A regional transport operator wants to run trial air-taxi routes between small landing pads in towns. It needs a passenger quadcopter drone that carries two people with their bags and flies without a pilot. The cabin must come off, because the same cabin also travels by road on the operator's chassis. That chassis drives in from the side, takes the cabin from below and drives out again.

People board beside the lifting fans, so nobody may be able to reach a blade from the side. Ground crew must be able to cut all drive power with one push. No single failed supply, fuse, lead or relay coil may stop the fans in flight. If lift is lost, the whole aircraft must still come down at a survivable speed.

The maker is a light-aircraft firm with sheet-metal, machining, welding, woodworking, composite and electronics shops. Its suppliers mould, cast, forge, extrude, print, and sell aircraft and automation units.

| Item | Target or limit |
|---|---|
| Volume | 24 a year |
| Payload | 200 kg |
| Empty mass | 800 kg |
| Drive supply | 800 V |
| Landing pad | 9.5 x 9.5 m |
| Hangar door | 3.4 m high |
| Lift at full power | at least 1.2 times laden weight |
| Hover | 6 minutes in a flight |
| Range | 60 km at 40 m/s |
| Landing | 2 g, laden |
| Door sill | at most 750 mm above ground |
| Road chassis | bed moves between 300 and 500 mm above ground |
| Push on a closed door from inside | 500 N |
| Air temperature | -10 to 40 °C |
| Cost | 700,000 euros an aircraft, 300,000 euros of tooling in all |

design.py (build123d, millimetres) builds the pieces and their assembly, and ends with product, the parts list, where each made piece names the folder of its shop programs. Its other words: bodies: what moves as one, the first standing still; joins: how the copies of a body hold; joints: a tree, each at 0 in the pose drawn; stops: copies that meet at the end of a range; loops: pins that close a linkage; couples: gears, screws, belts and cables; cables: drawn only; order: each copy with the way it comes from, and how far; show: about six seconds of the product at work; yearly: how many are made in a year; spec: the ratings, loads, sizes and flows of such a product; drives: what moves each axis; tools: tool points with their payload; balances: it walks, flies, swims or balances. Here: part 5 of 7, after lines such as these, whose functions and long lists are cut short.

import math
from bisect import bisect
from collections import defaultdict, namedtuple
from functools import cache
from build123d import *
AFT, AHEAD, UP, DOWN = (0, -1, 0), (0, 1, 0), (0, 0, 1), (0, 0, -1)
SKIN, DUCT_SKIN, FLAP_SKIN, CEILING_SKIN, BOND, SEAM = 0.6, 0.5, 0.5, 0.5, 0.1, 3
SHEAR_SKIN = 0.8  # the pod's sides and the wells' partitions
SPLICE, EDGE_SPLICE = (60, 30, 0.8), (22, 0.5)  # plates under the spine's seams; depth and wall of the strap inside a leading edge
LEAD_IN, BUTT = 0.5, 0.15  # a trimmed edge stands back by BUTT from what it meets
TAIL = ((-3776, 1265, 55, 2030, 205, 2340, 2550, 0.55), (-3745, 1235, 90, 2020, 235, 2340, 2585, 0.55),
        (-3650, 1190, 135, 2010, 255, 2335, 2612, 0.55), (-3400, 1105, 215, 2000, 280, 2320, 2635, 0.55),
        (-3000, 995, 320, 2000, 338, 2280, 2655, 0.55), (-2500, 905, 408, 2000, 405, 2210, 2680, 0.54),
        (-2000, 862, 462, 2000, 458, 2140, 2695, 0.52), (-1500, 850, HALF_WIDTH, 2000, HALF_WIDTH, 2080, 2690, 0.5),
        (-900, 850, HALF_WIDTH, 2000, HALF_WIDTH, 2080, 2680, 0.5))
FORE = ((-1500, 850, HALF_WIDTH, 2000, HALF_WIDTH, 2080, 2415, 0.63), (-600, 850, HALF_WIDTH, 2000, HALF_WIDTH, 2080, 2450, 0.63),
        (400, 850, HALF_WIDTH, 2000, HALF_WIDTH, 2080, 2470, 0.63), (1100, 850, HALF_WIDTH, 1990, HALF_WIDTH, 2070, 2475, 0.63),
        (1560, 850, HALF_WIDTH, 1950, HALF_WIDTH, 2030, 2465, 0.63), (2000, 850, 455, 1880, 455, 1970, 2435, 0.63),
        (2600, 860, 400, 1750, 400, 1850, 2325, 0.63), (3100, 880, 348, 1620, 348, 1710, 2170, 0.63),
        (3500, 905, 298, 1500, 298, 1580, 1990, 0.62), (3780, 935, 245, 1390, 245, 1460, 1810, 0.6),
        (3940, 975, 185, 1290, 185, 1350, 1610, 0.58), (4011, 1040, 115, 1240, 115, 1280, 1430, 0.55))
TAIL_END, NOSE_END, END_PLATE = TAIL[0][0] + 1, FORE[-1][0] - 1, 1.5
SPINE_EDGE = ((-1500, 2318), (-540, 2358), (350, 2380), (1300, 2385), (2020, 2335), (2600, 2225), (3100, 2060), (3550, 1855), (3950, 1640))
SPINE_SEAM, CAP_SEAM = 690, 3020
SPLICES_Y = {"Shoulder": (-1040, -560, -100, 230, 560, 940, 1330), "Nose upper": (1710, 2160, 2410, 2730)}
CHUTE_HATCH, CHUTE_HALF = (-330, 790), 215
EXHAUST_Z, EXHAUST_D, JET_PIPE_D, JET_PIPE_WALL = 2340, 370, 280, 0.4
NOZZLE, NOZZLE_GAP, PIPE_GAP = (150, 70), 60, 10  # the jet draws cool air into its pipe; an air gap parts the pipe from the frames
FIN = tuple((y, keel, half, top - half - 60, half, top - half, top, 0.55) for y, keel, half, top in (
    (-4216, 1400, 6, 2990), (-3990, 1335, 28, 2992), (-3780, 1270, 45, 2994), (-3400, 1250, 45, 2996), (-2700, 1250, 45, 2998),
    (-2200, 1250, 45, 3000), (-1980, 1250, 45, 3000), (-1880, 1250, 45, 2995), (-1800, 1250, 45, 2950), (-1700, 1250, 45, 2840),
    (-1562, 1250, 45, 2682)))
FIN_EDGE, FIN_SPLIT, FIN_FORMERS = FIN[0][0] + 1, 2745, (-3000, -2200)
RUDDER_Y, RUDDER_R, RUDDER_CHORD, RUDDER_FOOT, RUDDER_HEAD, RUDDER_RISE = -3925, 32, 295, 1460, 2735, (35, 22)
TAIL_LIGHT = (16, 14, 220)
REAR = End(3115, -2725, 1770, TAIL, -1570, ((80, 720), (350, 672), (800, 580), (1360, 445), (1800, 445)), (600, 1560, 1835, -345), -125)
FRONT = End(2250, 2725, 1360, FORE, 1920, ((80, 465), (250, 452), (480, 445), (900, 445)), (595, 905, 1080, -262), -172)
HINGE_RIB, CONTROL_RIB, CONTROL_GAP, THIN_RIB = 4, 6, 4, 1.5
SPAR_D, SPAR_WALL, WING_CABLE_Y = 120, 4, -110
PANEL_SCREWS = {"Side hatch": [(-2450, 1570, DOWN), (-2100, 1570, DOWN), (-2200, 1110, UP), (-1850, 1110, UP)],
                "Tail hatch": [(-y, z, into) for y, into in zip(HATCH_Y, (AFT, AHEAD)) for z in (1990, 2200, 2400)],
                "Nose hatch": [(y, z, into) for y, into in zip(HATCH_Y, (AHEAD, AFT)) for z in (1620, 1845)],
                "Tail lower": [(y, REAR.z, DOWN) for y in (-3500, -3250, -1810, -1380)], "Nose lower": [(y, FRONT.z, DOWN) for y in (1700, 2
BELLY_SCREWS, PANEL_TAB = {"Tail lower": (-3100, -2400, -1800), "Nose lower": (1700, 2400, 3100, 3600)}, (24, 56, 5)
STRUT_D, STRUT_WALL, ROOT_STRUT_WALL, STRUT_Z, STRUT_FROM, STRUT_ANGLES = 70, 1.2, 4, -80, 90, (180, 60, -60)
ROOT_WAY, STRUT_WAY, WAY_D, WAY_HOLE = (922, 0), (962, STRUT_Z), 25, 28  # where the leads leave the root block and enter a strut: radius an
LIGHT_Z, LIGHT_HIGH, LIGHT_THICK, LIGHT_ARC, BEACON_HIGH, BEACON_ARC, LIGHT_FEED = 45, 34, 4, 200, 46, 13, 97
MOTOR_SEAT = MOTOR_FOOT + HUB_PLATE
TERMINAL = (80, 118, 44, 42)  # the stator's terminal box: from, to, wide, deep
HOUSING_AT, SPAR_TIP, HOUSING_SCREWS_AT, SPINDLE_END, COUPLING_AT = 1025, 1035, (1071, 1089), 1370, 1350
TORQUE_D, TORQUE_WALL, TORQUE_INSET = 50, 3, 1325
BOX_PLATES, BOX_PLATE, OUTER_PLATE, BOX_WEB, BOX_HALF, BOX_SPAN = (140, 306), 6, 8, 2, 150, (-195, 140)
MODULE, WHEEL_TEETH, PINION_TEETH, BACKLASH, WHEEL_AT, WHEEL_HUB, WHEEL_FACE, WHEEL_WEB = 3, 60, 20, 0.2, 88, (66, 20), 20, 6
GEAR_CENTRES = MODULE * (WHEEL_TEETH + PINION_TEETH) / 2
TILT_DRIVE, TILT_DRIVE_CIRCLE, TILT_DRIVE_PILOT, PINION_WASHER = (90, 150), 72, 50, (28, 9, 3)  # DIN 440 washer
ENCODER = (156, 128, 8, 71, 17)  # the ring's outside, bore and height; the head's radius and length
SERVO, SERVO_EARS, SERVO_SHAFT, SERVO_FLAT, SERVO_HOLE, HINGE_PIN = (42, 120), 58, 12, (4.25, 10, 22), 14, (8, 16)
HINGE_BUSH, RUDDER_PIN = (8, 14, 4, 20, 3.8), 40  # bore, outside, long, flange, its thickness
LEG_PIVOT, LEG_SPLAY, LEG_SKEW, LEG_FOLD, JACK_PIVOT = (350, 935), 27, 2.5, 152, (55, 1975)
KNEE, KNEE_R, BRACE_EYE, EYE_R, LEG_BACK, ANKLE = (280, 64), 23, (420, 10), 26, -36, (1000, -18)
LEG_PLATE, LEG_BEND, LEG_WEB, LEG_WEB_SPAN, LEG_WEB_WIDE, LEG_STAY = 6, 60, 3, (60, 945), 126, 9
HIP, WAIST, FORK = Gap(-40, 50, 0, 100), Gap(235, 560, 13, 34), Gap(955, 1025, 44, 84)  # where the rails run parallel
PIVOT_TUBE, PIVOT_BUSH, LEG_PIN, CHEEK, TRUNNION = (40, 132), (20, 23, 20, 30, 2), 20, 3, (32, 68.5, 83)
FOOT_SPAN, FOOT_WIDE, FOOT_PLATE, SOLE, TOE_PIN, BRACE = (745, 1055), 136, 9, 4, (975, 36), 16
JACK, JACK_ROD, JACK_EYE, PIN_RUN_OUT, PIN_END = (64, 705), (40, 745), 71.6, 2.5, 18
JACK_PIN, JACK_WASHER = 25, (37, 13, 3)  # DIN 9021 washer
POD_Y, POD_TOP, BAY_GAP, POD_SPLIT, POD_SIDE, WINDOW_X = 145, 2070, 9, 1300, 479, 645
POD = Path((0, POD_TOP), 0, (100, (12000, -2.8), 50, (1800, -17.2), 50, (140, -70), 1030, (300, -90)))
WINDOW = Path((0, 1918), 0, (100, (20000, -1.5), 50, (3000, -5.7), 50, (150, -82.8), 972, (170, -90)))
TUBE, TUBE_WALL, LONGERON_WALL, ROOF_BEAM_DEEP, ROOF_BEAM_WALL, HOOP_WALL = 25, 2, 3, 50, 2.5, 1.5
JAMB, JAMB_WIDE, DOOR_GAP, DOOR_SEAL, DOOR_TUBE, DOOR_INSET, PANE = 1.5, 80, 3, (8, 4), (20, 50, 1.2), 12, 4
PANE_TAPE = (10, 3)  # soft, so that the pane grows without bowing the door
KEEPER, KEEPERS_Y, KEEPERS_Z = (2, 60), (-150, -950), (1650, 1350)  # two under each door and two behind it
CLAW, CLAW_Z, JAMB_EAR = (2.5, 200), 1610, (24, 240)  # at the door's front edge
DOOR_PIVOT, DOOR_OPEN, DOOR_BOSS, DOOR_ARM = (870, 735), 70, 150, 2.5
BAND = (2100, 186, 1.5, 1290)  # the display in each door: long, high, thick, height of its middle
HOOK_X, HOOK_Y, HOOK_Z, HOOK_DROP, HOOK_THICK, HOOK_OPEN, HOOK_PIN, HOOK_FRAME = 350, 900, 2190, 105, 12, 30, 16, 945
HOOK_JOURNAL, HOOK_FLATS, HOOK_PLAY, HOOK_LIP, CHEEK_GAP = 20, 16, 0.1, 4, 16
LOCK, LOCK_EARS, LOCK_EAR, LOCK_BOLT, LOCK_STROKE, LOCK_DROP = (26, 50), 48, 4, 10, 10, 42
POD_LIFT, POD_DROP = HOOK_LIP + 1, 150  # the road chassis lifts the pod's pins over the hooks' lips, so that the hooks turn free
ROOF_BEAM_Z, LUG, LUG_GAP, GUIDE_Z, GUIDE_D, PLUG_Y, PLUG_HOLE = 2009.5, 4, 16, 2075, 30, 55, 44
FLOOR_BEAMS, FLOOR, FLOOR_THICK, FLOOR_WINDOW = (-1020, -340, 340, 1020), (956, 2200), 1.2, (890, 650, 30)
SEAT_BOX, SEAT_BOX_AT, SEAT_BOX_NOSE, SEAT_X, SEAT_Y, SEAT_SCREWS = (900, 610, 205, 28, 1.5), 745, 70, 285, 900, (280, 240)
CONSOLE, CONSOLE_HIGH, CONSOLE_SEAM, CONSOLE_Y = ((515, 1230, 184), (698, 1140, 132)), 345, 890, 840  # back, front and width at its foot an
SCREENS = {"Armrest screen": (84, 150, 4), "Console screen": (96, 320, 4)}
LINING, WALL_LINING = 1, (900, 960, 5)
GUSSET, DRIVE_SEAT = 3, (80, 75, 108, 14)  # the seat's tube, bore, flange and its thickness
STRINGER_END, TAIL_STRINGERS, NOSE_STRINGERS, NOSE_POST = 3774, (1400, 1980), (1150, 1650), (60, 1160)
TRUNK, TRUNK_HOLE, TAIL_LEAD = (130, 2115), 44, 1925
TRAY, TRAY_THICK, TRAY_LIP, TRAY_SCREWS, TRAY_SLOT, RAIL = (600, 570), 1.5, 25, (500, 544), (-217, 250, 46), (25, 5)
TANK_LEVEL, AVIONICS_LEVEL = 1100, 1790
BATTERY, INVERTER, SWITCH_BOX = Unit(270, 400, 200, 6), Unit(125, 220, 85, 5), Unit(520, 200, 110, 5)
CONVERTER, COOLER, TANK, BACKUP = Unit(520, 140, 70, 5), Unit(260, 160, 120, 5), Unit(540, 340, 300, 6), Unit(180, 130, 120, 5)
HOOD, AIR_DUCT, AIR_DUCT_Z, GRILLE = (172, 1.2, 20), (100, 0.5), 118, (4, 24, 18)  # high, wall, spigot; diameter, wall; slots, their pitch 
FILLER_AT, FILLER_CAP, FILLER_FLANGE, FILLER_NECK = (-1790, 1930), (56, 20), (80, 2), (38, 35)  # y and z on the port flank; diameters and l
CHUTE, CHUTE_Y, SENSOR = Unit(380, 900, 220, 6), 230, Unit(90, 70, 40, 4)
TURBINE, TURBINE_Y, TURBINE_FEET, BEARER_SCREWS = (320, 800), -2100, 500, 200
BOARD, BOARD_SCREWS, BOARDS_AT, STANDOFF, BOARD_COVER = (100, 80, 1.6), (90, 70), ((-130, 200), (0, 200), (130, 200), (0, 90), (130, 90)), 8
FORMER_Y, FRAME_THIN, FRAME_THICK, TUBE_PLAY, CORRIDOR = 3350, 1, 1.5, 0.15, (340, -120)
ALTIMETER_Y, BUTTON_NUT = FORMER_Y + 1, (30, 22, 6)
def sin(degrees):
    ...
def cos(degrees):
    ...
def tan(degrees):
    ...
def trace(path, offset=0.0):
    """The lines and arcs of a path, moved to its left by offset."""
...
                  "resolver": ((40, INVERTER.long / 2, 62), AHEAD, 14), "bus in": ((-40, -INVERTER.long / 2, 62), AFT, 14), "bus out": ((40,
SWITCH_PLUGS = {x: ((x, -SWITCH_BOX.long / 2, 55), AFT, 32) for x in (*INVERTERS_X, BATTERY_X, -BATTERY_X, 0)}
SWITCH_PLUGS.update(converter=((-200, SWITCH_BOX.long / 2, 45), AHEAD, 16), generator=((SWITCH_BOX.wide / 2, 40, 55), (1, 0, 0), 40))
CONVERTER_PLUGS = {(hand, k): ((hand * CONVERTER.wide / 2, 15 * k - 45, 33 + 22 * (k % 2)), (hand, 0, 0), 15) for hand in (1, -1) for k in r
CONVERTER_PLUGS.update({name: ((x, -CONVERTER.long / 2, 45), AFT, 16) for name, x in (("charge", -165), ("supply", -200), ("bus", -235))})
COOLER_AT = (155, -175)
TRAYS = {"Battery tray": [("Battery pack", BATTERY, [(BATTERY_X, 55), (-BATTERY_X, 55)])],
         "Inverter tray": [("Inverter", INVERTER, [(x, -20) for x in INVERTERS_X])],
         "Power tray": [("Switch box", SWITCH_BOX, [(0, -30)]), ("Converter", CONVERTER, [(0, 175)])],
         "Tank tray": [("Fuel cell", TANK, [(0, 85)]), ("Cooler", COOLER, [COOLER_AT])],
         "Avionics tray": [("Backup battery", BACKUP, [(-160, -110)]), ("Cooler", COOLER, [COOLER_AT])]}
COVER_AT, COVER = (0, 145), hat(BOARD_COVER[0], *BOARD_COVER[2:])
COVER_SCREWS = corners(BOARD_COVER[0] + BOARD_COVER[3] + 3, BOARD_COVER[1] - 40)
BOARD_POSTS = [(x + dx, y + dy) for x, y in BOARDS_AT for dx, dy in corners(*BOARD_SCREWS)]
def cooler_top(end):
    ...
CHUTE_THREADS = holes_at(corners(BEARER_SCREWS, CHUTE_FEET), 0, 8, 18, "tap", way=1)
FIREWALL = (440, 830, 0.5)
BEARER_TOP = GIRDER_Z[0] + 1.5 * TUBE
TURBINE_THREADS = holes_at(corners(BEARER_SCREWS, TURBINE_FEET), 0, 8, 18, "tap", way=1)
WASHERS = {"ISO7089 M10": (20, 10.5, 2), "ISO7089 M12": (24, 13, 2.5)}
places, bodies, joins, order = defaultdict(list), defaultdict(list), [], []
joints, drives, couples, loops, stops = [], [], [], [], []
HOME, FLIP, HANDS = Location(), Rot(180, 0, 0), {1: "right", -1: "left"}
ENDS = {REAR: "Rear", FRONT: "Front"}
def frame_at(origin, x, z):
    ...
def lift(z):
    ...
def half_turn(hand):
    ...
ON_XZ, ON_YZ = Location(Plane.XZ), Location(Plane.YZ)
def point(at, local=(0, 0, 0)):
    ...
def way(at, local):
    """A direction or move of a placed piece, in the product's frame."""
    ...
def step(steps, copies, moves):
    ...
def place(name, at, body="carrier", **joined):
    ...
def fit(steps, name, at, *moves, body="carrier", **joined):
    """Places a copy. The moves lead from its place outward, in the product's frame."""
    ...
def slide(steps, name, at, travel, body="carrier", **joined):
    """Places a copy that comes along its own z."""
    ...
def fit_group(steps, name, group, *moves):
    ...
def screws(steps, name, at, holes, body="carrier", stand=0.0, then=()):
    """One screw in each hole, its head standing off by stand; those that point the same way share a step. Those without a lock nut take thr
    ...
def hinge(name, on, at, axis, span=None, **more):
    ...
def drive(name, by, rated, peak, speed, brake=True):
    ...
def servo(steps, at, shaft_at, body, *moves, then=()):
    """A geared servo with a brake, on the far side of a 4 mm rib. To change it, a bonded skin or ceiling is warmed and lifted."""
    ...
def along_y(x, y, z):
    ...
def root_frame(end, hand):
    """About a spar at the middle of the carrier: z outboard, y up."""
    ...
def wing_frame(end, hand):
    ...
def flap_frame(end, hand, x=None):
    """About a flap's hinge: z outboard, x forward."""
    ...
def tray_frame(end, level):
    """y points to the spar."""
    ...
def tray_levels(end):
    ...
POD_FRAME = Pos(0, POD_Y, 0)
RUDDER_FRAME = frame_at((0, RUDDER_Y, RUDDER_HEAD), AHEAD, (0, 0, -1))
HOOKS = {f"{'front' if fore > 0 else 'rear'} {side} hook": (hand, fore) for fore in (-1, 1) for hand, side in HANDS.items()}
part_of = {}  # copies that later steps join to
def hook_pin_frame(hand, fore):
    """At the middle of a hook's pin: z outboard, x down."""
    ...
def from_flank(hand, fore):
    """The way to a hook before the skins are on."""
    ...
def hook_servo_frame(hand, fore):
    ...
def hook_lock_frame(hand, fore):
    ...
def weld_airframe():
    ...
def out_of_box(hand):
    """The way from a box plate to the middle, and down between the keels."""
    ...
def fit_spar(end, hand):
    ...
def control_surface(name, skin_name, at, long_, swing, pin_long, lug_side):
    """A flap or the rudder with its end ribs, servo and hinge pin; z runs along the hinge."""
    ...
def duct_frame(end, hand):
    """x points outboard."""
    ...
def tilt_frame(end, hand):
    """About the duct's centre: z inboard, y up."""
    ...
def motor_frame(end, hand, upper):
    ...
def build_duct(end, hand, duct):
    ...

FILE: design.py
def fit_duct(end, hand):
    """The duct slides into the spar with its spindle; a 20:60 spur stage in the box turns its torque tube."""
    name = f"{ENDS[end].lower()} {HANDS[hand]}"
    duct, pinion, root = f"{name} duct", f"{name} pinion", root_frame(end, hand)
    fit_group(order, duct, build_duct(end, hand, duct), (hand * (end.x - SPAR_TIP), 0, 0))
    screws(order, "Button screw M6x12", tilt_frame(end, hand), HOUSING_THREADS, stand=(SPAR_D - SPAR_FIT) / 2)
    seat = root * Pos(0, -GEAR_CENTRES, BOX_PLATES[0] + BOX_PLATE)
    shaft = seat * Rot(0, 0, 180 / PINION_TEETH)
    unit = [place("Tilt drive case", seat), place("Tilt drive shaft", shaft, pinion)]
    step(order, unit, [(hand * 230, 0, 0), (0, 0, -900)])
    screws(order, "Cap screw M6x16", root * lift(BOX_PLATES[0]), DRIVE_SCREW_HOLES, then=out_of_box(hand))
    in_box = out_of_box(hand)
    fit(order, "Encoder head", root * Pos(ENCODER[3], 0, BOX_PLATES[0] - ENCODER[4]), *in_box, glue=part_of["inner plates", end][hand])
    group = []
    wheel = fit(group, "Tilt wheel", root * lift(WHEEL_AT), body=duct)
    slide(group, "Encoder ring", root * lift(WHEEL_AT + WHEEL_HUB[1] + WHEEL_WEB), 30, duct, glue=wheel)
    fit_group(order, f"{name} wheel", group, *in_box)
    screws(order, "Cap screw M8x12", root * lift(WHEEL_AT), WHEEL_THREADS, duct, then=in_box)
    gear = fit(order, "Tilt pinion", shaft * lift(DRIVE_NOSE), *in_box, body=pinion)
    slide(order, "Pinion washer", shaft * lift(DRIVE_NOSE - PINION_WASHER[2]), -10, pinion)
    screws(order, "Cap screw M8x20", shaft, DRIVE_SHAFT_THREAD, pinion, PINION_WASHER[2] + 0.5)
    hinge(duct, "carrier", duct_frame(end, hand), (-1, 0, 0), (0, 90))
    hinge(pinion, "carrier", seat, (-1, 0, 0))
    couples.append({"follows": pinion, "drive": duct, "ratio": -WHEEL_TEETH / PINION_TEETH, "between": [gear, wheel]})
    drive(duct, unit, 390, 750, 10)


# ---- Legs
def splay_sense(end, hand):
    return -hand if end is FRONT else hand


def side_frame(end, hand):
    """The plane that a leg swings in: x outboard, y up."""
    return Pos(0, end.well, LEG_PIVOT[1]) * Rot(math.copysign(LEG_SKEW, end.y), 0, 0) * lift(-LEG_PIVOT[1]) * half_turn(hand) * ON_XZ


def pin_frames(end, hand):
    """The middles of the leg's pin and the jack's."""
    side = side_frame(end, hand)
    return side * Pos(*LEG_PIVOT), side * Pos(*JACK_PIVOT, splay_sense(end, hand) * JACK_PIN_AT)


def jack_pose(fold):
    """The jack's length and direction."""
    run = Vector(LEG_PIVOT) + Vector(KNEE).rotate(Axis.Z, LEG_SPLAY - 90 + fold) - Vector(JACK_PIVOT)
    return run.length, math.degrees(math.atan2(run.Y, run.X))


def jack_frame(end, hand):
    return side_frame(end, hand) * Pos(*JACK_PIVOT, splay_sense(end, hand) * WAIST.middle) * Rot(0, 0, jack_pose(0)[1])


def bolt(steps, name, at, grip, body):
    """An M10 through bolt whose head bears on z = 0."""
    screws(steps, name, at, holes_at([(0, 0)], 0, 10, grip), body)
    slide(steps, "Lock nut M10", at * lift(-grip) * FLIP, 18, body)


def pin(steps, name, at, body="carrier", then=()):
    """Its middle lies on z = 0."""
    grip = PINS[name][1]
    washer, size = ("Jack pin washer", JACK_WASHER) if name == "Jack pin" else ("Washer M12", WASHERS["ISO7089 M12"])
    fit(steps, name, at * lift(-grip / 2), way(at, (0, 0, -grip - PIN_END - 2)), *then, body=body)
    slide(steps, washer, at * lift(grip / 2), PIN_END + 2, body)
    slide(steps, "Lock nut M12", at * lift(grip / 2 + size[2]), PIN_END, body)


def fit_leg(end, hand):
    name = f"{ENDS[end].lower()} {HANDS[hand]}"
    leg, case, rod, side, group = f"{name} leg", f"{name} jack", f"{name} jack rod", side_frame(end, hand), []
    at, sense = side * Pos(*LEG_PIVOT) * Rot(0, 0, LEG_SPLAY - 90), splay_sense(end, hand)
    waist, fork, splayed = lift(sense * WAIST.middle), lift(sense * FORK.middle), HOME if sense > 0 else FLIP
    tube = fit(group, "Leg pivot tube", at, body=leg)
    rails = [fit(group, rail, at * ON_XZ, way(at, (0, 0, k * 40)), body=leg, weld=tube) for rail, (k, splay) in RAILS.items() if splay == sense]
    slide(group, "Leg web", at * Pos(0, LEG_BACK - LEG_WEB / 2, 0) * splayed * ON_XZ * lift(-LEG_WEB / 2), sense * 30, leg, weld=rails)
    for turned in (HOME, FLIP):
        slide(group, "Pivot bush", at * turned * lift(-PIVOT_TUBE[1] / 2), -30, leg, press=tube)
    foot = side * fork * frame_at((FOOT_SPAN[0], SOLE, 0), (1, 0, 0), AHEAD)
    sole = foot * (FLIP if sense > 0 else Rot(-LEG_SKEW, 0, 0) * lift(-SOLE_THICK))
    fit(group, "Sole", sole, (0, 0, -20), body=leg, glue=slide(group, "Foot", foot, -60, leg))
    for turned in (HOME, FLIP):
        bolt(group, "Cap screw M10x30", at * fork * Pos(*ANKLE) * turned * lift(FORK.wide / 2 + LEG_PLATE), LEG_PLATE + long(HEEL_LUGS), leg)
    run, eye, toe = BRACE_RUN.normalized(), at * waist * Pos(*BRACE_EYE) * splayed, side * fork * Pos(*TOE_PIN)
    brace = side * fork * frame_at(leg_point(BRACE_EYE) - run * BRACE_END, run.rotate(Axis.Z, 90), run)
    fit(group, "Toe brace", brace, way(side, (100, 75, 0)), body=leg)
    step(group, [place("Washer M10", toe * turned * lift(BRACE / 2), leg) for turned in (HOME, FLIP)], [way(side, (30, 40, 0))])
    bolt(group, "Cap screw M10x50", toe * lift(TOE_LUGS[1]), 2 * TOE_LUGS[1], leg)
    fit(group, "Brace spacer", eye * lift(-WAIST.wide / 2), way(at, (0, 70, 0)), body=leg)
    bolt(group, "Cap screw M10x75", eye * lift(WAIST.wide / 2 + LEG_PLATE + BRACE), WAIST.wide + 2 * LEG_PLATE + BRACE, leg)
    fit_group(order, leg, group, (hand * 400, 0, 0))
    leg_pin, jack_pin = pin_frames(end, hand)
    pin(order, "Well pin", leg_pin)
    jack, (length, angle) = jack_frame(end, hand), jack_pose(0)
    unit = [place("Jack case", jack, case), place("Jack rod", jack * Pos(length, 0, 0), rod)]
    step(order, unit, [(hand * 700, 0, 0)])
    fit(order, "Jack spacer", jack * splayed * lift(JACK_EYE / 2 + 0.2), (hand * 700, 0, 0))
    pin(order, "Jack pin", jack_pin)
    pin(order, "Knee pin", at * waist * Pos(*KNEE), leg)
    axis, poses = way(side, UP), [jack_pose(fold) for fold in range(LEG_FOLD + 1)]
    hinge(leg, "carrier", at, axis, (0, LEG_FOLD))
    hinge(case, "carrier", jack, axis, [math.floor(min(pose[1] for pose in poses) - angle), math.ceil(max(pose[1] for pose in poses) - angle)])
    joints.append({"name": rod, "type": "slide", "on": case, "moves": rod, "at": point(jack), "axis": way(jack, (-1, 0, 0)), "range": [0, math.ceil(10 * (length - poses[-1][0])) / 10]})
    loops.append({"between": [rod, leg], "at": point(at * waist, KNEE), "axis": axis})
    drive(rod, unit, 7000, 14000, 70)  # it swings the leg in the air; on the ground its downlock holds


# ---- Equipment
def fit_tray(end, name, level):
    group, plan = [], tray_frame(end, level)
    tray_ = fit(group, name, plan * ON_XZ)
    for unit_name, unit, spots in TRAYS[name]:
        for spot in spots:
            at = plan * Pos(*spot, TRAY_THICK)
            slide(group, unit_name, at, 40)
            screws(group, f"Cap screw M{unit.screw}x12", at, unit_threads(unit), stand=TRAY_THICK)
    if name == "Avionics tray":
        step(group, [place("Stand-off M3x8", plan * Pos(*post), press=tray_) for post in BOARD_POSTS], [(0, 0, -12)])
        for spot, board_name in zip(BOARDS_AT, ["Flight computer"] * 3 + ["Stop board"] * 2):
            slide(group, board_name, plan * Pos(*spot, STANDOFF), 30)
        screws(group, "Cap screw M3x6", plan, holes_at(BOARD_POSTS, STANDOFF + BOARD[2], 3, 6))
        cover = plan * Pos(*COVER_AT, TRAY_THICK)
        fit(group, "Board cover", cover * ON_XZ, (0, 0, 60))
        screws(group, "Cap screw M4x8", cover, holes_at(COVER_SCREWS, BOARD_COVER[4], 4, 8))
        step(group, [place("Lock nut M4", cover * Pos(*at, -TRAY_THICK) * FLIP) for at in COVER_SCREWS], [(0, 0, -10)])
    fit_group(order, f"{ENDS[end].lower()} {name.lower()}", group, (900, 0, 0))
    screws(order, "Cap screw M5x8", plan, holes_at(corners(*TRAY_SCREWS), TRAY_THICK, 5, 8), then=[(0, 0, 30), (900, 0, 0)])


TURBINE_FRAME, CHUTE_FRAME = Pos(0, TURBINE_Y, BEARER_TOP + FIREWALL[2]), Pos(0, CHUTE_Y, BEARER_TOP)
CEILING_TOP = POD_TOP + BAY_GAP + SKIN


def sensor_frame(z):
    return along_y(0, face_y("Nose former", 1), z)


def hook_frame(hand, fore):
    return frame_at((hand * HOOK_X - fore * HOOK_THICK / 2, POD_Y + fore * HOOK_Y, HOOK_Z), (0, fore, 0), (fore, 0, 0))


def fit_hook(name, hand, fore):
    """The pod's weight goes through hook, pin and bushes into the cheeks; the servo only turns the pin."""
    at, middle, lock, seat = hook_frame(hand, fore), hook_pin_frame(hand, fore), hook_lock_frame(hand, fore), hook_servo_frame(hand, fore)
    for turned, cheek in zip((FLIP, HOME), part_of[hand, fore]):
        bush = middle * turned * lift(CHEEK_GAP / 2)
        fit(order, "Hook bush", bush, way(bush, (0, 0, -CHEEK_GAP / 2)), (0, -fore * 100, 0), press=cheek)  # both bores are sized in line after pressing
    fit(order, "Hook", at, (0, 0, -200), body=name)
    from_spine = (-hand * 130, 0, 0), (0, 0, 450)
    pin(order, "Hook pin", middle, name, from_spine)
    servo(order, seat, seat, name, *from_spine, then=from_flank(hand, fore))
    latch = f"{name} lock"
    unit = [place("Hook lock case", lock), place("Hook lock bolt", lock, latch)]
    step(order, unit, [(hand * 200, 0, 0)])
    screws(order, "Cap screw M4x8", lock, LOCK_EAR_HOLES)
    joints.append({"name": latch, "type": "slide", "on": "carrier", "moves": latch, "at": point(lock), "axis": [hand, 0, 0], "range": [0, LOCK_STROKE]})
    drive(latch, unit, 15, 25, 100, brake=False)
    hinge(name, "carrier", at, (-fore, 0, 0), (0, HOOK_OPEN), after={latch: LOCK_STROKE, "pod": -POD_LIFT})


def fit_equipment():
    for name, frame_ in FRAMES.items():
        inward = -math.copysign(1, frame_.y)
        for x, z in cable_holes(name):
            slide(order, "Cable bush", frame_at((x, face_y(name, inward), z), (1, 0, 0), (0, -inward, 0)), -10, glue=f"{name}-1")
    fit(order, "Firewall", Pos(0, TURBINE_Y, BEARER_TOP), (0, 30, 0), (0, 0, 600))
    fit(order, "Turbogenerator", TURBINE_FRAME, (0, NOZZLE[1] - NOZZLE_GAP + 5, 0), (0, 0, 600))  # it comes out for overhaul once the bonded skins above it are lifted
    screws(order, "Cap screw M8x16", TURBINE_FRAME, TURBINE_THREADS, stand=TUBE_WALL + FIREWALL[2], then=[(0, 0, -TUBE)])
    slide(order, "Parachute", CHUTE_FRAME, 400)  # its bridle round the longerons is not drawn
    screws(order, "Cap screw M8x16", CHUTE_FRAME, CHUTE_THREADS, stand=TUBE_WALL, then=[(0, 0, -TUBE)])
    for name, z in SENSORS.items():
        fit(order, name, sensor_frame(z), (400, 0, 0))
        screws(order, "Cap screw M4x12", sensor_frame(z), unit_threads(SENSOR), stand=FRAME_THIN)
    slide(order, "Camera", frame_at((0, face_y("Nose plate", -1), NOSE_CAMERA[0]), (1, 0, 0), AFT), 30, glue="Nose plate-1")
    slide(order, "Stop button", along_y(0, NOSE_END, STOP_BUTTON[0]), 60)
    slide(order, "Stop button nut", along_y(0, face_y("Nose plate", -1) - BUTTON_NUT[2], STOP_BUTTON[0]), -50)
    for end in ENDS:
        for name, level in tray_levels(end).items():
            fit_tray(end, name, level)
    for name, (hand, fore) in HOOKS.items():
        fit_hook(name, hand, fore)
    for fore, title in ((-1, "Rear"), (1, "Front")):
        group, at = [], POD_FRAME * half_turn(fore)
        ceiling = fit(group, "Bay ceiling", at * ON_YZ, glue=[f"{title} {name}-1" for name in ("chute frame", "hook frame", "bay wall")])
        slide(group, "Pod socket" if fore > 0 else "Camera", at * Pos(0, PLUG_Y, CEILING_TOP), 30, glue=ceiling)
        fit_group(order, f"{title.lower()} ceiling", group, (0, 0, -1300))


# ---- Skins, bonded to the frames and ribs with epoxy; the lower flanks and the hatches are screwed to tabs
def frames_between(y0, y1):
    return [f"{name}-1" for name, frame_ in FRAMES.items() if y0 < frame_.y < y1]


def fit_tabs(steps, panel, holes):
    """Tabs on a panel's edge, for the screws of the one beside it."""
    for hole, into in holes:
        inward = Vector(hole.along)
        seat = frame_at(Vector(hole.at) + inward * (SKIN + 1.5 * BOND + PANEL_TAB[2]), Vector(into).cross(-inward), -inward)
        slide(steps, "Panel tab", seat * Pos(0, -PANEL_TAB[1] / 4, 0), -30, glue=panel)


def splice_frame(y, hand):
    """Under the spine's edge, with its corners on the skins."""
    seam = lambda s: Vector(hand * half_width(FORE, s, z := row_at(SPINE_EDGE, s)[1]), s, z)
    along = seam(y + SPLICE[0] / 2) - seam(y - SPLICE[0] / 2)
    plane = Plane(seam(y), x_dir=along, z_dir=along.cross(Vector(-1, 0, hand)))
    for _ in range(2):
        hit = lambda *corner: (start := plane.from_local_coords((*corner, -20))) + plane.z_dir * depth_to(hull(FORE, SKIN), start, plane.z_dir)
        a, b, c, d = (hit(u * SPLICE[0] / 2, v * SPLICE[1] / 2) for u, v in ((-1, -1), (1, -1), (1, 1), (-1, 1)))
        plane = Plane((a + b + c + d) / 4, x_dir=b + c - a - d, z_dir=(c - a).cross(d - b))
    return Location(plane.offset(-SPLICE[2]))


def filler_frame():
    """Square to the port flank, z inward."""
    y, z = FILLER_AT
    back, front = (Vector(-flank(TAIL, at), at, z) for at in (y - FILLER_FLANGE[0] / 2, y + FILLER_FLANGE[0] / 2))
    return frame_at((back + front) / 2, UP, (front - back).cross(Vector(UP)))


def fit_flank(hand):
    side, bay = HANDS[hand], POD_Y + BAY_HALF
    fit(order, f"Shoulder {side}", HOME, (hand * 400, 0, 0), glue=frames_between(POD_Y - BAY_WALL - 1, bay))
    for title, frames in (("Tail", frames_between(-4000, REAR.well + WELL_HALF + 1)), ("Nose", frames_between(bay, STRINGER_END))):
        upper, lower, top_hatch = f"{title} upper {side}", f"{title} lower", f"{title} hatch"
        hatches = {**({f"Side hatch {side}": "Side hatch"} if title == "Tail" else {}), **({top_hatch: top_hatch} if hand < 0 else {})}
        group, on_flank = [], len(PANEL_SCREWS[lower])
        part_of[title, hand] = fit(group, upper, HOME, glue=frames)
        fit_tabs(group, part_of[title, hand], [*panel_screws(lower, hand).items()][:on_flank] + [*panel_screws(top_hatch, hand).items()] * (hand < 0))
        if title == "Tail" and hand < 0:
            slide(group, "Fuel filler", filler_frame(), 10, glue=part_of[title, hand])  # bedded in polysulphide, which bears fuel
        fit_group(order, upper.lower(), group, (hand * 4, 0, 0), (hand * 900, 0, 900))
        group = []
        panel = fit(group, f"{lower} {side}", HOME)
        fit_tabs(group, panel, [*panel_screws("Side hatch", hand).items()] * (title == "Tail") + [*panel_screws(lower, -1).items()][on_flank:] * (hand > 0))
        splay = (FORK.middle + LEG_PIVOT[1] * tan(LEG_SKEW)) * (1 if title == "Nose" else -1)  # its slot follows the leg
        fit_group(order, f"{lower} {side}".lower(), group, (hand * 40, 0, -70), (hand * 300, splay, -780), (hand * 180, 0, -450))
        screws(order, "Button screw M5x6", HOME, panel_screws(lower, hand))
        for piece, name in hatches.items():
            fit(order, piece, HOME, (hand * 60, 0, 0))
            screws(order, "Button screw M5x6", HOME, panel_screws(name, hand))


def fit_wing_skins(end, hand):
    title, duct = ENDS[end], f"{ENDS[end].lower()} {HANDS[hand]} duct"
    centre, wall = Pos(hand * end.x, end.y, end.z), part_of["duct skin", end, hand]
    web = fit(order, "Stub web", centre * Pos(0, STUB_WEB_Y + FRAME_THIN * (1 + hand) / 2, 0) * half_turn(hand) * ON_XZ, (0, 200, 0), body=duct, glue=wall)
    rib = fit(order, "Stub rib", centre * Rot(0, 90 - 90 * hand, 0) * Pos(STUB_RIB_X, 0, 0) * ON_YZ, (0, 0, 200), body=duct, glue=web)
    lower = fit(order, f"Stub lower {HANDS[hand]}", centre, (-hand * 90, 0, -300), body=duct, glue=[web, rib])
    splice = fit(order, "Stub edge splice", centre * Rot(0, 90 - 90 * hand, 0), (0, 0, 200), body=duct, glue=lower)
    fit(order, f"Stub upper {HANDS[hand]}", centre, (-hand * 90, 0, 300), body=duct, glue=[web, rib, splice])
    skin_ = lambda half, rise, *more: fit(order, f"{title} wing skin {half}", wing_frame(end, hand), (hand * 3, 0, rise * 4), (hand * 60, 0, rise * 300), glue=[*part_of["ribs", end, hand], *more])
    skin_("b", -hand, fit(order, f"{title} edge splice", wing_frame(end, hand), (0, 0, -hand * 200), glue=skin_("a", hand)))

def fit_skins():
    glazing = fit(order, "Nose glazing", Location(GLAZING_PLANE), (0, 0, 300), glue="Nose former-1")  # bedded in polyurethane, which lets it grow
    for hand in HANDS:
        fit_flank(hand)
    fit(order, "Nose cap", HOME, (0, 0, 300), glue=[glazing, "Nose tip former-1"])
    splices = [(y, fit(order, "Splice plate", splice_frame(y, hand), (-hand * 30, 0, 0), (0, 0, 300), glue=f"{panel} {side}-1"))
               for hand, side in HANDS.items() for panel, stations in SPLICES_Y.items() for y in stations]
    fit(order, "Spine cover rear", HOME, (0, 0, 30), (0, 280, 20), (0, 0, 400), glue=frames_between(POD_Y - BAY_WALL - 1, CHUTE_HATCH[0] + 1) + [copy for y, copy in splices if y < SPINE_SEAM])
    fit(order, "Spine cover front", HOME, (0, 0, 300), glue=frames_between(CHUTE_HATCH[1] - 1, CAP_SEAM) + [copy for y, copy in splices if y > SPINE_SEAM])
    for side in HANDS.values():  # a weak bond, which the parachute's rocket breaks
        fit(order, f"Chute door {side}", HOME, (0, 0, 100), glue=frames_between(CHUTE_HATCH[0] - 1, CHUTE_HATCH[1] + 1))
    for hand, side in HANDS.items():
        fit(order, f"Fin post skin {side}", HOME, (hand * 300, 0, 0), glue=["Tail end plate-1", part_of["fin ribs"][1]])
    formers = [fit(order, f"Fin former {name}", Pos(0, y, 0) * ON_XZ, (0, 0, 100)) for name, y in zip(("rear", "front"), FIN_FORMERS)]
    fins = [fit(order, f"Fin skin {side}", HOME, (hand * 300, 0, 0), glue=[*formers, part_of["Tail", hand], part_of["fin ribs"][0]]) for hand, side in HANDS.items()]
    fit(order, "Tail light", Pos(0, FIN_EDGE - BUTT - TAIL_LIGHT[1] / 2, FIN[0][6] - TAIL_LIGHT[2]), (0, -40, 0), glue=fins)
    for end in ENDS:
        for hand in HANDS:
            fit_wing_skins(end, hand)


# ---- Pod
FLOOR_TOP = FLOOR_Z + FLOOR_THICK
CONSOLE_FRAME = POD_FRAME * lift(FLOOR_TOP + SEAT_BOX[2])
SCREEN_FRAMES = [CONSOLE_FRAME * frame_at(lead.at, (1, 0, 0), -Vector(lead.along)) for lead in SCREEN_LEADS]


def door_sheet(hand, x, thick):
    """A flat piece of a door, from x outward."""
    return POD_FRAME * Pos(hand * (x + thick / 2) - thick / 2, 0, 0) * ON_YZ


def door_plane(hand, x):
    """z points outboard, y up."""
    return POD_FRAME * frame_at((hand * x, 0, 0), (0, hand, 0), (hand, 0, 0))


def door_pivot(hand):
    return POD_FRAME * frame_at((hand * WINDOW_X, *DOOR_PIVOT), (0, hand, 0), (hand, 0, 0))


def rivets(steps, name, at, holes, body):
    for hole in holes:
        slide(steps, name, at * Location(Plane(hole.at, z_dir=-Vector(hole.along))), 25, body)


def build_door(hand, door):
    """The frame is welded and painted, then glazed. The tapes only bed and seal the pane: the retainers and buttons hold it."""
    group, halves, out, middle = [], {}, (hand * 80, 0, 0), DOOR_X + DOOR_TUBE[1] / 2
    put = lambda name, at, *moves, **joined: fit(group, name, at, *moves, body=door, **joined)
    for half, name in ((1, "Door frame"), (-1, "Door frame b")):
        halves[half] = put(name, door_plane(hand, middle), (0, hand * half * 50, 0), weld=list(halves.values()))
    bars = [put("Door crossbar", POD_FRAME * frame_at((hand * middle, 0, z), UP, (0, hand, 0)), out, weld=list(halves.values())) for z in CROSSBARS_Z]
    inner = put("Door arm", door_sheet(hand, DOOR_X, DOOR_ARM), out, weld=halves[hand])
    hub = put("Door hub", door_pivot(hand) * lift(DOOR_X - WINDOW_X), out, weld=inner)
    put("Door arm", door_sheet(hand, DOOR_FACE - DOOR_ARM, DOOR_ARM), out, weld=[halves[hand], hub])
    put("Door claw", POD_FRAME * frame_at((hand * (WINDOW_X + JAMB), WINDOW_HALF, CLAW_Z), AHEAD, (0, 0, -hand)), (0, 50, 0), weld=halves[hand])
    slide(group, "Crossbar bush", POD_FRAME * Pos(hand * middle, DISPLAY_LEAD_Y, CROSSBARS_Z[1] + DOOR_TUBE[0] / 2) * FLIP, -30, door, glue=bars[1])
    tapes = [put("Pane tape", door_sheet(hand, DOOR_FACE, PANE_TAPE[1]), out, glue=list(halves.values()))]
    tapes += [put("Crossbar tape", lift(z) * door_plane(hand, DOOR_FACE), out, glue=bar) for z, bar in zip(CROSSBARS_Z, bars)]
    pane = put("Door pane", door_sheet(hand, PANE_X, PANE), out, glue=tapes)
    for half, name in ((1, "Pane retainer a"), (-1, "Pane retainer b")):
        put(name, door_plane(hand, RIM_FACE), out, glue=halves[half])
        rivets(group, "Rim rivet", door_plane(hand, RIM_FACE), RETAINER_HOLES[half], door)
    for at in (door_plane(hand, DOOR_FACE) * Pos(y, z) for z in CROSSBARS_Z for y in BUTTONS_Y):
        put("Pane button", at, out)
        rivets(group, "Button rivet", at, BUTTON_HOLE, door)
    put("Door display", lift(BAND[3]) * door_sheet(hand, PANE_X - BAND[2], BAND[2]), (-hand * 80, 0, 0), glue=pane)
    return group


def fit_door(steps, hand, bevels):
    door, out, pivot, group = f"{HANDS[hand]} door", (hand * 80, 0, 0), door_pivot(hand), []
    jamb = fit(group, "Door jamb", door_sheet(hand, WINDOW_X, JAMB), body="pod", glue=bevels)
    for y, z, into in (*((y, path_end(WINDOW).Y, UP) for y in KEEPERS_Y), *((-WINDOW_HALF, z, AHEAD) for z in KEEPERS_Z)):
        fit(group, "Door keeper", POD_FRAME * frame_at((hand * (WINDOW_X + JAMB), y, z), into, Vector(into).cross(Vector(hand, 0, 0))), out, body="pod", weld=jamb)
    unit = [place("Door drive case", pivot, "pod"), place("Door drive flange", pivot, door)]
    step(steps, unit, [out])
    fit(group, "Door seal", door_sheet(hand, WINDOW_X + JAMB, DOOR_SEAL[1]), (0, 20, 20), out, body="pod", glue=jamb)
    fit_group(steps, f"{door} jamb", group, (hand * 150, 0, 0))
    screws(steps, "Cap screw M6x65", pivot, DOOR_DRIVE_HOLES, "pod", JAMB)
    fit_group(steps, door, build_door(hand, door), out)
    steps[-1]["turn"] = {"at": point(pivot), "axis": [-1, 0, 0], "angle": DOOR_OPEN}  # it is hung open, and swung down into its keepers
    cap = pivot * lift(DOOR_HUB_FACE - WINDOW_X)
    slide(steps, "Door cap", cap, 60, door)
    screws(steps, "Cap screw M6x65", cap, DOOR_CAP_HOLES, door)
    hinge(door, "pod", pivot, (-1, 0, 0), (0, DOOR_OPEN))
    drive(door, unit, 180, 350, 20)


def build_pod():
    steps, hoops = [], {}
    put = lambda name, at, *moves, to=steps, **joined: fit(to, name, POD_FRAME * at, *moves, body="pod", **joined)
    beam = lambda y, z: frame_at((-POD_BEAM / 2, y, z), AHEAD, (1, 0, 0))

    def weld_hoop(hand):
        for fore in (1, -1):
            at = Pos(hand * (POD_SIDE - TUBE / 2), 0, 0) * half_turn(fore) * ON_YZ
            hoops[hand, fore] = put("Pod hoop", at, (hand * 60, 0, 0), weld=[hoops[hand, 1]] if fore < 0 else [])

    weld_hoop(1)
    beams = {y: put("Floor beam", beam(y, FLOOR_Z - TUBE / 2), (-60, 0, 0), weld=hoops[1, math.copysign(1, y)]) for y in FLOOR_BEAMS}
    for fore in (1, -1):
        group, y = [], fore * HOOK_Y
        beams[y] = put("Roof beam", beam(y, ROOF_BEAM_Z), to=group, weld=hoops[1, fore])
        for hand in HANDS:
            for k in (-1, 1):
                put("Pod lug", Pos(hand * HOOK_X + k * hand * (LUG_GAP + LUG) / 2 - LUG / 2, y, ROOF_BEAM_Z) * ON_YZ, (hand * 150, 0, 0), to=group, weld=beams[y])
        fit_group(steps, f"{'front' if fore > 0 else 'rear'} roof beam", group, (-60, 0, 0))
    weld_hoop(-1)
    joins.extend([copy, hoops[-1, math.copysign(1, y)], "weld"] for y, copy in beams.items())
    gussets = {hand: fit(steps, "Door gusset", door_sheet(hand, POD_SIDE, GUSSET), (hand * 60, 0, 0), body="pod", weld=hoops[hand, 1]) for hand in HANDS}
    for hand, gusset in gussets.items():
        slide(steps, "Door drive seat", door_pivot(hand), 60, "pod", weld=gusset)
    for fore in (1, -1):
        cone = Pos(0, fore * HOOK_Y, ROOF_BEAM_Z + ROOF_BEAM_DEEP / 2)
        put("Guide cone", cone, (0, 0, 30))
        screws(steps, "Cap screw M8x16", POD_FRAME * cone, CONE_THREAD, "pod", ROOF_BEAM_WALL, [(0, 0, -ROOF_BEAM_DEEP)])
    floor_beams = [beams[y] for y in FLOOR_BEAMS]
    belly = put("Pod belly", lift(path_end(POD_COVER).Y), (0, 0, -50), glue=floor_beams + list(hoops.values()))
    pads = [put("Crush pad", Pos(0, (a + b) / 2, POD_FOOT + SHEAR_SKIN), (0, 0, 60), glue=belly) for a, b in zip(FLOOR_BEAMS[1:], FLOOR_BEAMS[2:])]
    floor = put("Pod floor", lift(FLOOR_Z), (0, 0, 400), (1200, 0, 0), glue=floor_beams + pads)
    group, seat_top = [], FLOOR_TOP + SEAT_BOX[2]
    base = put("Seat base", Pos(0, SEAT_BOX_AT, FLOOR_TOP) * ON_YZ, to=group, glue=floor)
    for hand in HANDS:
        at = Pos(hand * SEAT_X, SEAT_Y, seat_top)
        put("Seat", at, (0, 0, 40), to=group)
        screws(group, "Cap screw M8x16", POD_FRAME * at, SEAT_THREADS, "pod", SEAT_BOX[4])
    slide(group, "Cable bush", CONSOLE_FRAME * Pos(0, CONSOLE_Y) * FLIP, -10, "pod", glue=base)
    console, _ = (slide(group, name, CONSOLE_FRAME, 400, "pod") for name in ("Console", "Cup holder"))
    screws(group, "Tapping screw 4.2x16", CONSOLE_FRAME, CONSOLE_PILOTS, "pod", SEAT_BOX[4])
    for name, at in zip(SCREENS, SCREEN_FRAMES):
        slide(group, name, at, 20, "pod", glue=console)
    put("Seat web", Pos(0, SEAT_WEB_Y, FLOOR_TOP + (SEAT_BOX[2] - SEAT_BOX[4]) / 2) * ON_XZ, (0, 0, -220), to=group, glue=[base, floor])
    for hand in HANDS:
        fit(group, "Base lining", Pos(0, SEAT_BOX_AT, FLOOR_TOP) * door_sheet(hand, SEAT_BOX[0] / 2, LINING), (hand * 30, 0, 0), body="pod", glue=base)
    fit_group(steps, "seats", group, (0, 0, 5), (0, -750, 0), (1200, 0, 0))
    for hand, side in HANDS.items():
        fit(steps, "Shelf lining", lift(FLOOR_TOP) * door_sheet(hand, POD_BEAM / 2 - BOND - LINING, LINING), (-hand * 20, 0, 5), (0, -1300, 0), body="pod", glue=[hoops[hand, -1], floor])
        put(f"Armrest lining {side}", half_turn(hand) * ON_XZ, (hand * 150, 0, 0), glue=gussets[hand])
    shelf = put("Luggage shelf", lift(FLOOR_TOP) * ON_YZ, (0, 0, 5), (0, -1300, 0), glue=floor)
    group = []
    walls = [put("Pod end wall", ON_YZ, to=group, glue=[hoops[1, 1], hoops[-1, 1]]), put("Pod end wall", half_turn(-1) * ON_YZ, (0, -400, 0), glue=[hoops[1, -1], hoops[-1, -1], shelf])]
    put("Wall lining", Pos(0, END_INSIDE, (trace(POD)[6] @ 0.5).Y) * ON_XZ, (0, -30, 0), to=group, glue=walls[0])
    fit_group(steps, "front wall", group, (0, 400, 0))
    roof = put("Pod roof", ON_YZ, (0, 0, 250), glue=list(hoops.values()))
    put("Pod plug", Pos(0, PLUG_Y, POD_TOP), (0, 0, 30), glue=roof)
    for hand in HANDS:
        bevels = [put(f"Pod side {name} {half}", half_turn(hand), (hand * 60, 0, 0), glue=hoops[hand, fore])
                  for name in ("upper", "lower") for half, fore in zip("ab", (hand, -hand))]
        sill = put("Sill lining", Pos(0, sum(SILL_SPAN) / 2, 0) * half_turn(hand) * ON_XZ, (0, 0, 200), (hand * 300, 0, 0), glue=floor)
        fit_door(steps, hand, [*bevels, sill])
    return steps


def dock_pod():
    """The pod rises with its guide cones into the guide plates, and its pins are rigged in the hooks. Unhooked, it follows the road chassis that it stands on."""
    fit_group(order, "pod", build_pod(), (0, 0, -1300))
    for hand, fore in HOOKS.values():
        pin(order, "Pod pin", POD_FRAME * frame_at((hand * HOOK_X, fore * HOOK_Y, HOOK_Z - HOOK_DROP), AHEAD, (hand, 0, 0)), "pod", from_flank(hand, fore))
    # Shut, the hooks carry the pod; open, the road chassis does
    joints.append({"name": "pod", "type": "slide", "on": "carrier", "moves": "pod", "at": [0, POD_Y, POD_TOP], "axis": [0, 0, -1], "range": [-POD_LIFT, POD_DROP],
                   "comes_out": True, "after": {**every("lock", LOCK_STROKE), **every("hook", HOOK_OPEN)}, "holds_by": "load"})
    stops.append({"joint": "pod", "at": -POD_LIFT, "between": ["Guide cone-1", part_of["guide", 1]]})


def assemble():
    weld_airframe()
    fit_equipment()
    slide(order, "Hinge bush", RUDDER_FRAME * lift(RUDDER_HEAD - RUDDER_FOOT + CONTROL_GAP), -20, press=part_of["fin ribs"][1])
    control_surface("rudder", "Rudder", RUDDER_FRAME, RUDDER_HEAD - RUDDER_FOOT, 25, RUDDER_PIN, (0, -200, 0))
    for end, title in ENDS.items():
        for hand, side in HANDS.items():
            fit_leg(end, hand)
            fit_spar(end, hand)
            control_surface(f"{title.lower()} {side} flap", f"{title} flap", flap_frame(end, hand), end.flap[1] - end.flap[0], 20, HINGE_PIN[1], (0, 0, 200))
            fit_duct(end, hand)
        hood = fit(order, "Cooler hood", Pos(cooler_top(end)), (0, 0, 6), (math.copysign(600, end.y), 0, 0), glue=f"Cooler-{1 + (end is FRONT)}")
        slide(order, f"{title} air duct", frame_at(cooler_top(end) + Vector(-COOLER.wide / 2, 0, AIR_DUCT_Z), AFT, (-1, 0, 0)), 500, glue=hood)
    dock_pod()
    fit_skins()


# ======================================== Cables and hoses ========================================
cables = []
POWER, SIGNAL, COOLANT, FUEL = "#e06a1b rubber", "black rubber", "#2f62b5 rubber", "#7a6a4a rubber"
# Bushes line the holes along the spine, beside the wing boxes, in the torque tubes, fitting ribs and seat base.
# The strips on other cut edges, the ties and the earth braids are not drawn
LEAD_D, LANE, PLUG_RUN = 13, 322, TRAY_SLOT[0]  # LANE: beside the trays


def cable(d, finish, *route):
    """Runs through corners, each rounded to three diameters; a body's name in the route holds for the corners after it."""
    body, corners_ = "carrier", []
    for item in route:
        if isinstance(item, str):
            body = item
        else:
            corners_.append((body, Vector(item)))
    legs = [(b - a).normalized() for (_, a), (_, b) in zip(corners_, corners_[1:])]
    marks = [(*corners_[0], legs[0])]
    for (body, at), before, after in zip(corners_[1:], legs, legs[1:]):
        reach = 3.05 * d * tan(before.get_angle(after) / 2)
        marks += [(body, at - before * reach, before), (body, at + after * reach, after)] if reach > 1 else [(body, at, after)]
    marks.append((*corners_[-1], legs[-1]))
    cables.append({"d": d, "finish": finish, "through": [[body, [round(v, 1) for v in at], [round(v, 3) for v in along]] for body, at, along in marks]})


def on(at, *points):
    return [point(at, local) for local in points]


def unit_frame(end, name, k=0):
    """Where a unit stands on its tray."""
    tray_name, spots = next((tray_, spots) for tray_ in tray_levels(end) for unit, _, spots in TRAYS[tray_] if unit == name)
    return tray_frame(end, tray_levels(end)[tray_name]) * Pos(*spots[k], TRAY_THICK)


def lead_out(at, socket, run):
    """A socket's mouth, and the first corner in front of it."""
    return on(at, *(Vector(socket[0]) + Vector(socket[1]) * (SOCKET_NECK + reach) for reach in (0, run)))


def to_slot(at, socket, spot_y):
    return lead_out(at, socket, spot_y + socket[0][1] - SOCKET_NECK - PLUG_RUN)


def outlet(end, hand, k, z, lane=LANE):
    """From one of a converter's outputs to the lane on that side, and along it to a height."""
    mouth, corner = lead_out(unit_frame(end, "Converter"), CONVERTER_PLUGS[hand * math.copysign(1, end.y), k], lane - CONVERTER.wide / 2 - SOCKET_NECK)
    return [mouth, corner, [*corner[:2], z]]


def polar(r, angle, z):
    return r * cos(angle), r * sin(angle), z


def round_duct(at, side, lane, rise):
    """Sideways out of the root block, round between the duct's skins, and into the strut on that side."""
    into = at * Rot(0, 0, side * STRUT_ANGLES[1]) * Pos(STRUT_WAY[0], 0, STRUT_WAY[1] + rise)
    return [*on(at, (3 - ROOT_WAY[0], lane, rise), (3 - ROOT_WAY[0], side * 110, rise), *(polar(948, side * a, rise - 30) for a in range(165, 70, -15))), *on(into, (-4, side * 110, 0), (0, 0, 0))]


def wire_duct(end, hand):
    """Two motor leads, two resolver leads and the lights' lead twist by 90 degrees along the torque tube."""
    fore, duct, at = math.copysign(1, end.y), f"{ENDS[end].lower()} {HANDS[hand]} duct", duct_frame(end, hand)
    in_tube = lambda x, y, z: [[hand * x, end.y - fore * (BOX_HALF + 45), end.z + z], [hand * x, end.y + hand * y, end.z + z], [hand * (WHEEL_AT + 20), end.y + hand * y, end.z + z],
                               duct, point(at, (-TORQUE_INSET, y, z))]
    for upper, side in ((True, 1), (False, -1)):
        inverter = unit_frame(end, "Inverter", INVERTERS_X.index(hand * fore * INVERTERS_X[2 + upper]))
        motor, lane = motor_frame(end, hand, upper), side * 7.5
        start = lead_out(inverter, INVERTER_PLUGS["motor"], 60 if upper else 45)
        tube = in_tube(30 - lane * hand * fore * 2, lane, -10)
        cable(LEAD_D, POWER, *start, *tube, *round_duct(at, side, lane, -4), *on(motor, polar(STRUT_FROM + 60, STRUT_ANGLES[1], 15), (5, 8, 28), (TERMINAL[0], 8, 28)))
        tube = in_tube(62 - 7 * side, side * 9, 7)
        cable(5, SIGNAL, *lead_out(inverter, INVERTER_PLUGS["resolver"], 22), [tube[0][0], tube[0][1] - fore * 60, end.z + 25], *tube, *round_duct(at, side, side * 9, 6),
              *on(motor, polar(STRUT_FROM + 60, STRUT_ANGLES[1], -10), polar(75, STRUT_ANGLES[1], -10), (*RESOLVER_LEAD, -10), (*RESOLVER_LEAD, MOTOR_SEAT)))
    feed, tube = outlet(end, hand, 4, end.z + 55), in_tube(72, 0, 13)
    ring_ = [polar(947, a, 70) for a in range(160, LIGHT_FEED + 5, -10)]
    cable(4, SIGNAL, *feed, [hand * 150, feed[2][1], end.z + 55], *tube, *on(at, (-ROOT_WAY[0] - 7, 0, 5), (-ROOT_WAY[0] - 7, 90, 5), *ring_,
                                                                              *(polar(r, LIGHT_FEED, LIGHT_Z) for r in (955, duct_radius(LIGHT_Z)))))


def wire_side(end, hand):
    """The tilt actuator with its encoder, the flap servo and the leg's jack."""
    fore, root, low = math.copysign(1, end.y), root_frame(end, hand), end.z + CORRIDOR[1]
    tail = BOX_PLATES[0] + BOX_PLATE + TILT_DRIVE[1]
    cable(8, SIGNAL, *outlet(end, hand, 3, low, CORRIDOR[0] + 6), [hand * (CORRIDOR[0] + 6), end.y, low], [hand * tail, end.y, low])
    cable(4, SIGNAL, *on(root, (ENCODER[3] + 7, 0, 134), (108, 0, 134), (108, -GEAR_CENTRES, 134), (108, -GEAR_CENTRES, 190), (TILT_DRIVE[0] / 2, -GEAR_CENTRES, 190)))
    servo_end, notch = root_rib_x(end) - SERVO[1], end.y + WING_CABLE_Y
    cable(6, SIGNAL, *outlet(end, hand, 2, low - 10, CORRIDOR[0] - 10), [hand * (CORRIDOR[0] - 10), notch, low - 10], [hand * (CORRIDOR[0] - 10), notch, end.z],
          [hand * (servo_end - 62), notch, end.z], [hand * (servo_end - 22), end.y + end.hinge, end.z], [hand * servo_end, end.y + end.hinge, end.z])
    plug = Vector(point(jack_frame(end, hand), (JACK_MOTOR[2] + 25, JACK_MOTOR[0], 0)))
    approach = 1790 if end is REAR else 1710
    cable(7, SIGNAL, *outlet(end, hand, 0, approach), [hand * LANE, fore * 2090, approach], [hand * 205, end.well + fore * 125, 1690] if end is FRONT else [hand * LANE, -1900, approach],
          *[[hand * 205, end.well - 150, 1690]] * (end is REAR), [hand * 205, end.well + fore * 60, 1690], f"{ENDS[end].lower()} {HANDS[hand]} jack",
          plug + Vector(0, fore * 60), plug + Vector(0, fore * JACK_MOTOR[1] / 2))
    cable(5, SIGNAL, *along_spine(end, hand, 1, (hand * (TRUNK[0] + 10), TRUNK[1] + 12)), [hand * (TRUNK[0] + 10), POD_Y + fore * HOOK_Y, TRUNK[1] + 12],
          *on(hook_servo_frame(hand, fore), (0, 0, -SERVO[1] - 30), (0, 0, -SERVO[1])))


def along_spine(end, hand, k, lane):
    """From a converter up to a lane of the spine's cable holes."""
    feed = outlet(end, hand, k, TRUNK[1] - 12)
    return [*feed, [lane[0], feed[2][1], TRUNK[1] - 12], [lane[0], math.copysign(2100, end.y), lane[1]]]


def wire_locks(end):
    """On an output of their own: to the port hook's lock, and from there under the longerons to the starboard one, clear of the hooks' swing."""
    fore, lane, low = math.copysign(1, end.y), (-TRUNK[0], TRUNK[1] + 14), TRUNK[1] - 30
    back = lambda run: POD_Y + fore * (HOOK_Y - run)

    def into(hand, along, run):
        x, _, z = point(hook_lock_frame(hand, fore), (0, 0, along))
        return [[x, back(run), low], [x, back(50), z], [x, back(LOCK[0] / 2), z]]

    cable(4, SIGNAL, *along_spine(end, -1, 7, lane), [lane[0], back(110), lane[1]], [lane[0] - 50, back(110), low], *into(-1, 30, 110))
    cable(4, SIGNAL, *into(-1, 42, 125)[::-1], *into(1, 42, 125))


def wire_power(end):
    switch, spot = unit_frame(end, "Switch box"), lambda tray_name: TRAYS[tray_name][0][2][0][1]
    for k, x in enumerate(INVERTERS_X):
        inverter = unit_frame(end, "Inverter", k)
        cable(15, POWER, *to_slot(switch, SWITCH_PLUGS[x], spot("Power tray")), *to_slot(inverter, INVERTER_PLUGS["supply"], spot("Inverter tray"))[::-1])
        if k:  # the coolant's flow and return and the CAN bus, from inverter to inverter
            for y in (0, -40):
                cable(14, COOLANT, point(unit_frame(end, "Inverter", k - 1), (INVERTER.wide / 2, y, 45)), point(inverter, (-INVERTER.wide / 2, y, 45)))
            cable(5, SIGNAL, *lead_out(unit_frame(end, "Inverter", k - 1), INVERTER_PLUGS["bus out"], 25), *lead_out(inverter, INVERTER_PLUGS["bus in"], 25)[::-1])
    for k, x in enumerate((BATTERY_X, -BATTERY_X)):
        cable(18, POWER, *to_slot(switch, SWITCH_PLUGS[x], spot("Power tray")), *to_slot(unit_frame(end, "Battery pack", k), BATTERY_PLUG, spot("Battery tray"))[::-1])
    cable(7, POWER, lead_out(switch, SWITCH_PLUGS["converter"], 0)[0], lead_out(unit_frame(end, "Converter"), CONVERTER_PLUGS["supply"], 0)[0])
    feed, first = lead_out(unit_frame(end, "Converter"), CONVERTER_PLUGS["bus"], 17), lead_out(unit_frame(end, "Inverter"), INVERTER_PLUGS["bus in"], 25)
    lane = math.copysign(LANE, first[0][0])
    cable(5, SIGNAL, *feed, [lane, *feed[1][1:]], [lane, *first[1][1:]], *first[::-1])
    cooler, last = unit_frame(end, "Cooler"), unit_frame(end, "Inverter", 3)
    for finish, d, y, z in ((COOLANT, 14, 30, 30), (COOLANT, 14, -10, 60), (SIGNAL, 5, -45, 90)):  # flow and return of the inverters' cold plates, and the pump's lead
        lane = LANE + 28 - COOLER_AT[0]
        out = on(cooler, (COOLER.wide / 2, y - 20, z), (lane, y - 20, z), *[(lane, 95 + y / 2, z), (lane, 95 + y / 2, 320)] * (end is REAR))
        into = on(last, (LANE + 28 - INVERTERS_X[3], y - 30, 45), (INVERTER.wide / 2, y - 30, 45))
        cable(d, finish, *out, *into)

def wire_spine():
    tie = [to_slot(unit_frame(end, "Switch box"), SWITCH_PLUGS[0], TRAYS["Power tray"][0][2][0][1] + 15 * (end is REAR)) for end in ENDS]
    lane = -TRUNK[0] + 5, TRUNK[1] - 6
    cable(18, POWER, *tie[0], [lane[0], tie[0][1][1] + 10, lane[1]], [lane[0], tie[1][1][1] - 22, lane[1]], [0, tie[1][1][1] - 22, 1950], [0, tie[1][1][1], 1860], *tie[1][::-1])
    lane = -TRUNK[0] - 13, TRUNK[1] - 3
    cable(5, SIGNAL, *along_spine(FRONT, -1, 6, lane), *along_spine(REAR, -1, 6, lane)[::-1])  # the CAN bus, from end to end
    feed = lead_out(unit_frame(REAR, "Switch box"), SWITCH_PLUGS["generator"], 82)
    cable(26, POWER, *feed, [*feed[1][:2], 2230], [feed[1][0], TURBINE_Y + 200, EXHAUST_Z - 20], [math.copysign(148, feed[1][0]), TURBINE_Y + 200, EXHAUST_Z - 20])
    cable(6, SIGNAL, *outlet(REAR, 1, 7, 2230), [LANE, TURBINE_Y + 200, EXHAUST_Z], [150, TURBINE_Y + 200, EXHAUST_Z])  # the turbine's controller
    feed = outlet(REAR, -1, 5, TANK_LEVEL + 200)
    cable(5, SIGNAL, *feed, [-TANK.wide / 2, *feed[2][1:]])  # the fuel pump and gauge
    tank = on(unit_frame(REAR, "Fuel cell"), (TANK.wide / 2, -120, 250), (375, -120, 250))
    cable(10, FUEL, *tank, [*tank[1][:2], EXHAUST_Z - 60], [math.copysign(300, tank[1][0]), TURBINE_Y - 140, EXHAUST_Z], [math.copysign(TURBINE[0] / 2, tank[1][0]), TURBINE_Y - 140, EXHAUST_Z])
    neck = SKIN + BOND + FILLER_FLANGE[1] + FILLER_CAP[1] + FILLER_NECK[1]
    hoses = ((FILLER_NECK[0], [(0, 0, neck), (0, 0, neck + 80)], (-130, 240)), (10, [(FILLER_CAP[0] / 2, 0, 15), (90, 0, 15)], (-200, 275)))
    for d, start, (x, z) in hoses:  # the filler hose and the tank's vent, which both drain to the tank
        port = point(unit_frame(REAR, "Fuel cell"), (x, -TANK.long / 2, z))
        cable(d, FUEL, *on(filler_frame(), *start), [port[0], FILLER_AT[0], FILLER_AT[1] + start[1][0] - 120], [port[0], FILLER_AT[0], port[2] + 20], port)
    for d, k, x, ends_at in ((6, 5, 0, (0, RUDDER_Y, RUDDER_HEAD + CONTROL_GAP + HINGE_RIB + SERVO[1])), (4, 6, 6, (0, FIN_EDGE, 2950))):
        feed = outlet(REAR, 1, k, TAIL_LEAD)
        over = [[x, RUDDER_Y, 2935]] if x == 0 else []
        cable(d, SIGNAL, *feed, [x, feed[2][1], TAIL_LEAD], [x, FIN_POST_Y, TAIL_LEAD], [x, FIN_POST_Y, 2935 + 2.5 * x], *over, ends_at)
    socket_z = CEILING_TOP + 20
    for d, hand, k, y, reach in ((9, 1, 5, POD_Y + PLUG_Y, 30), (4, -1, 5, POD_Y - PLUG_Y, 31)):
        lane = (TRUNK[0] - 10, TRUNK[1] - 6) if hand > 0 else (-TRUNK[0] + 10, TRUNK[1] + 13)
        cable(d, SIGNAL, *along_spine(FRONT, hand, k, lane), [lane[0], y, lane[1]], [hand * 70, y, socket_z], [hand * reach, y, socket_z])
    lane = TRUNK[0] + 8, TRUNK[1] - 8
    feed = point(unit_frame(FRONT, "Backup battery"), (60, 30, BACKUP.high))
    cable(4, SIGNAL, feed, [*feed[:2], lane[1]], [lane[0], feed[1], lane[1]], [lane[0], CHUTE_Y + 400, lane[1]], [lane[0], CHUTE_Y + 400, BEARER_TOP])
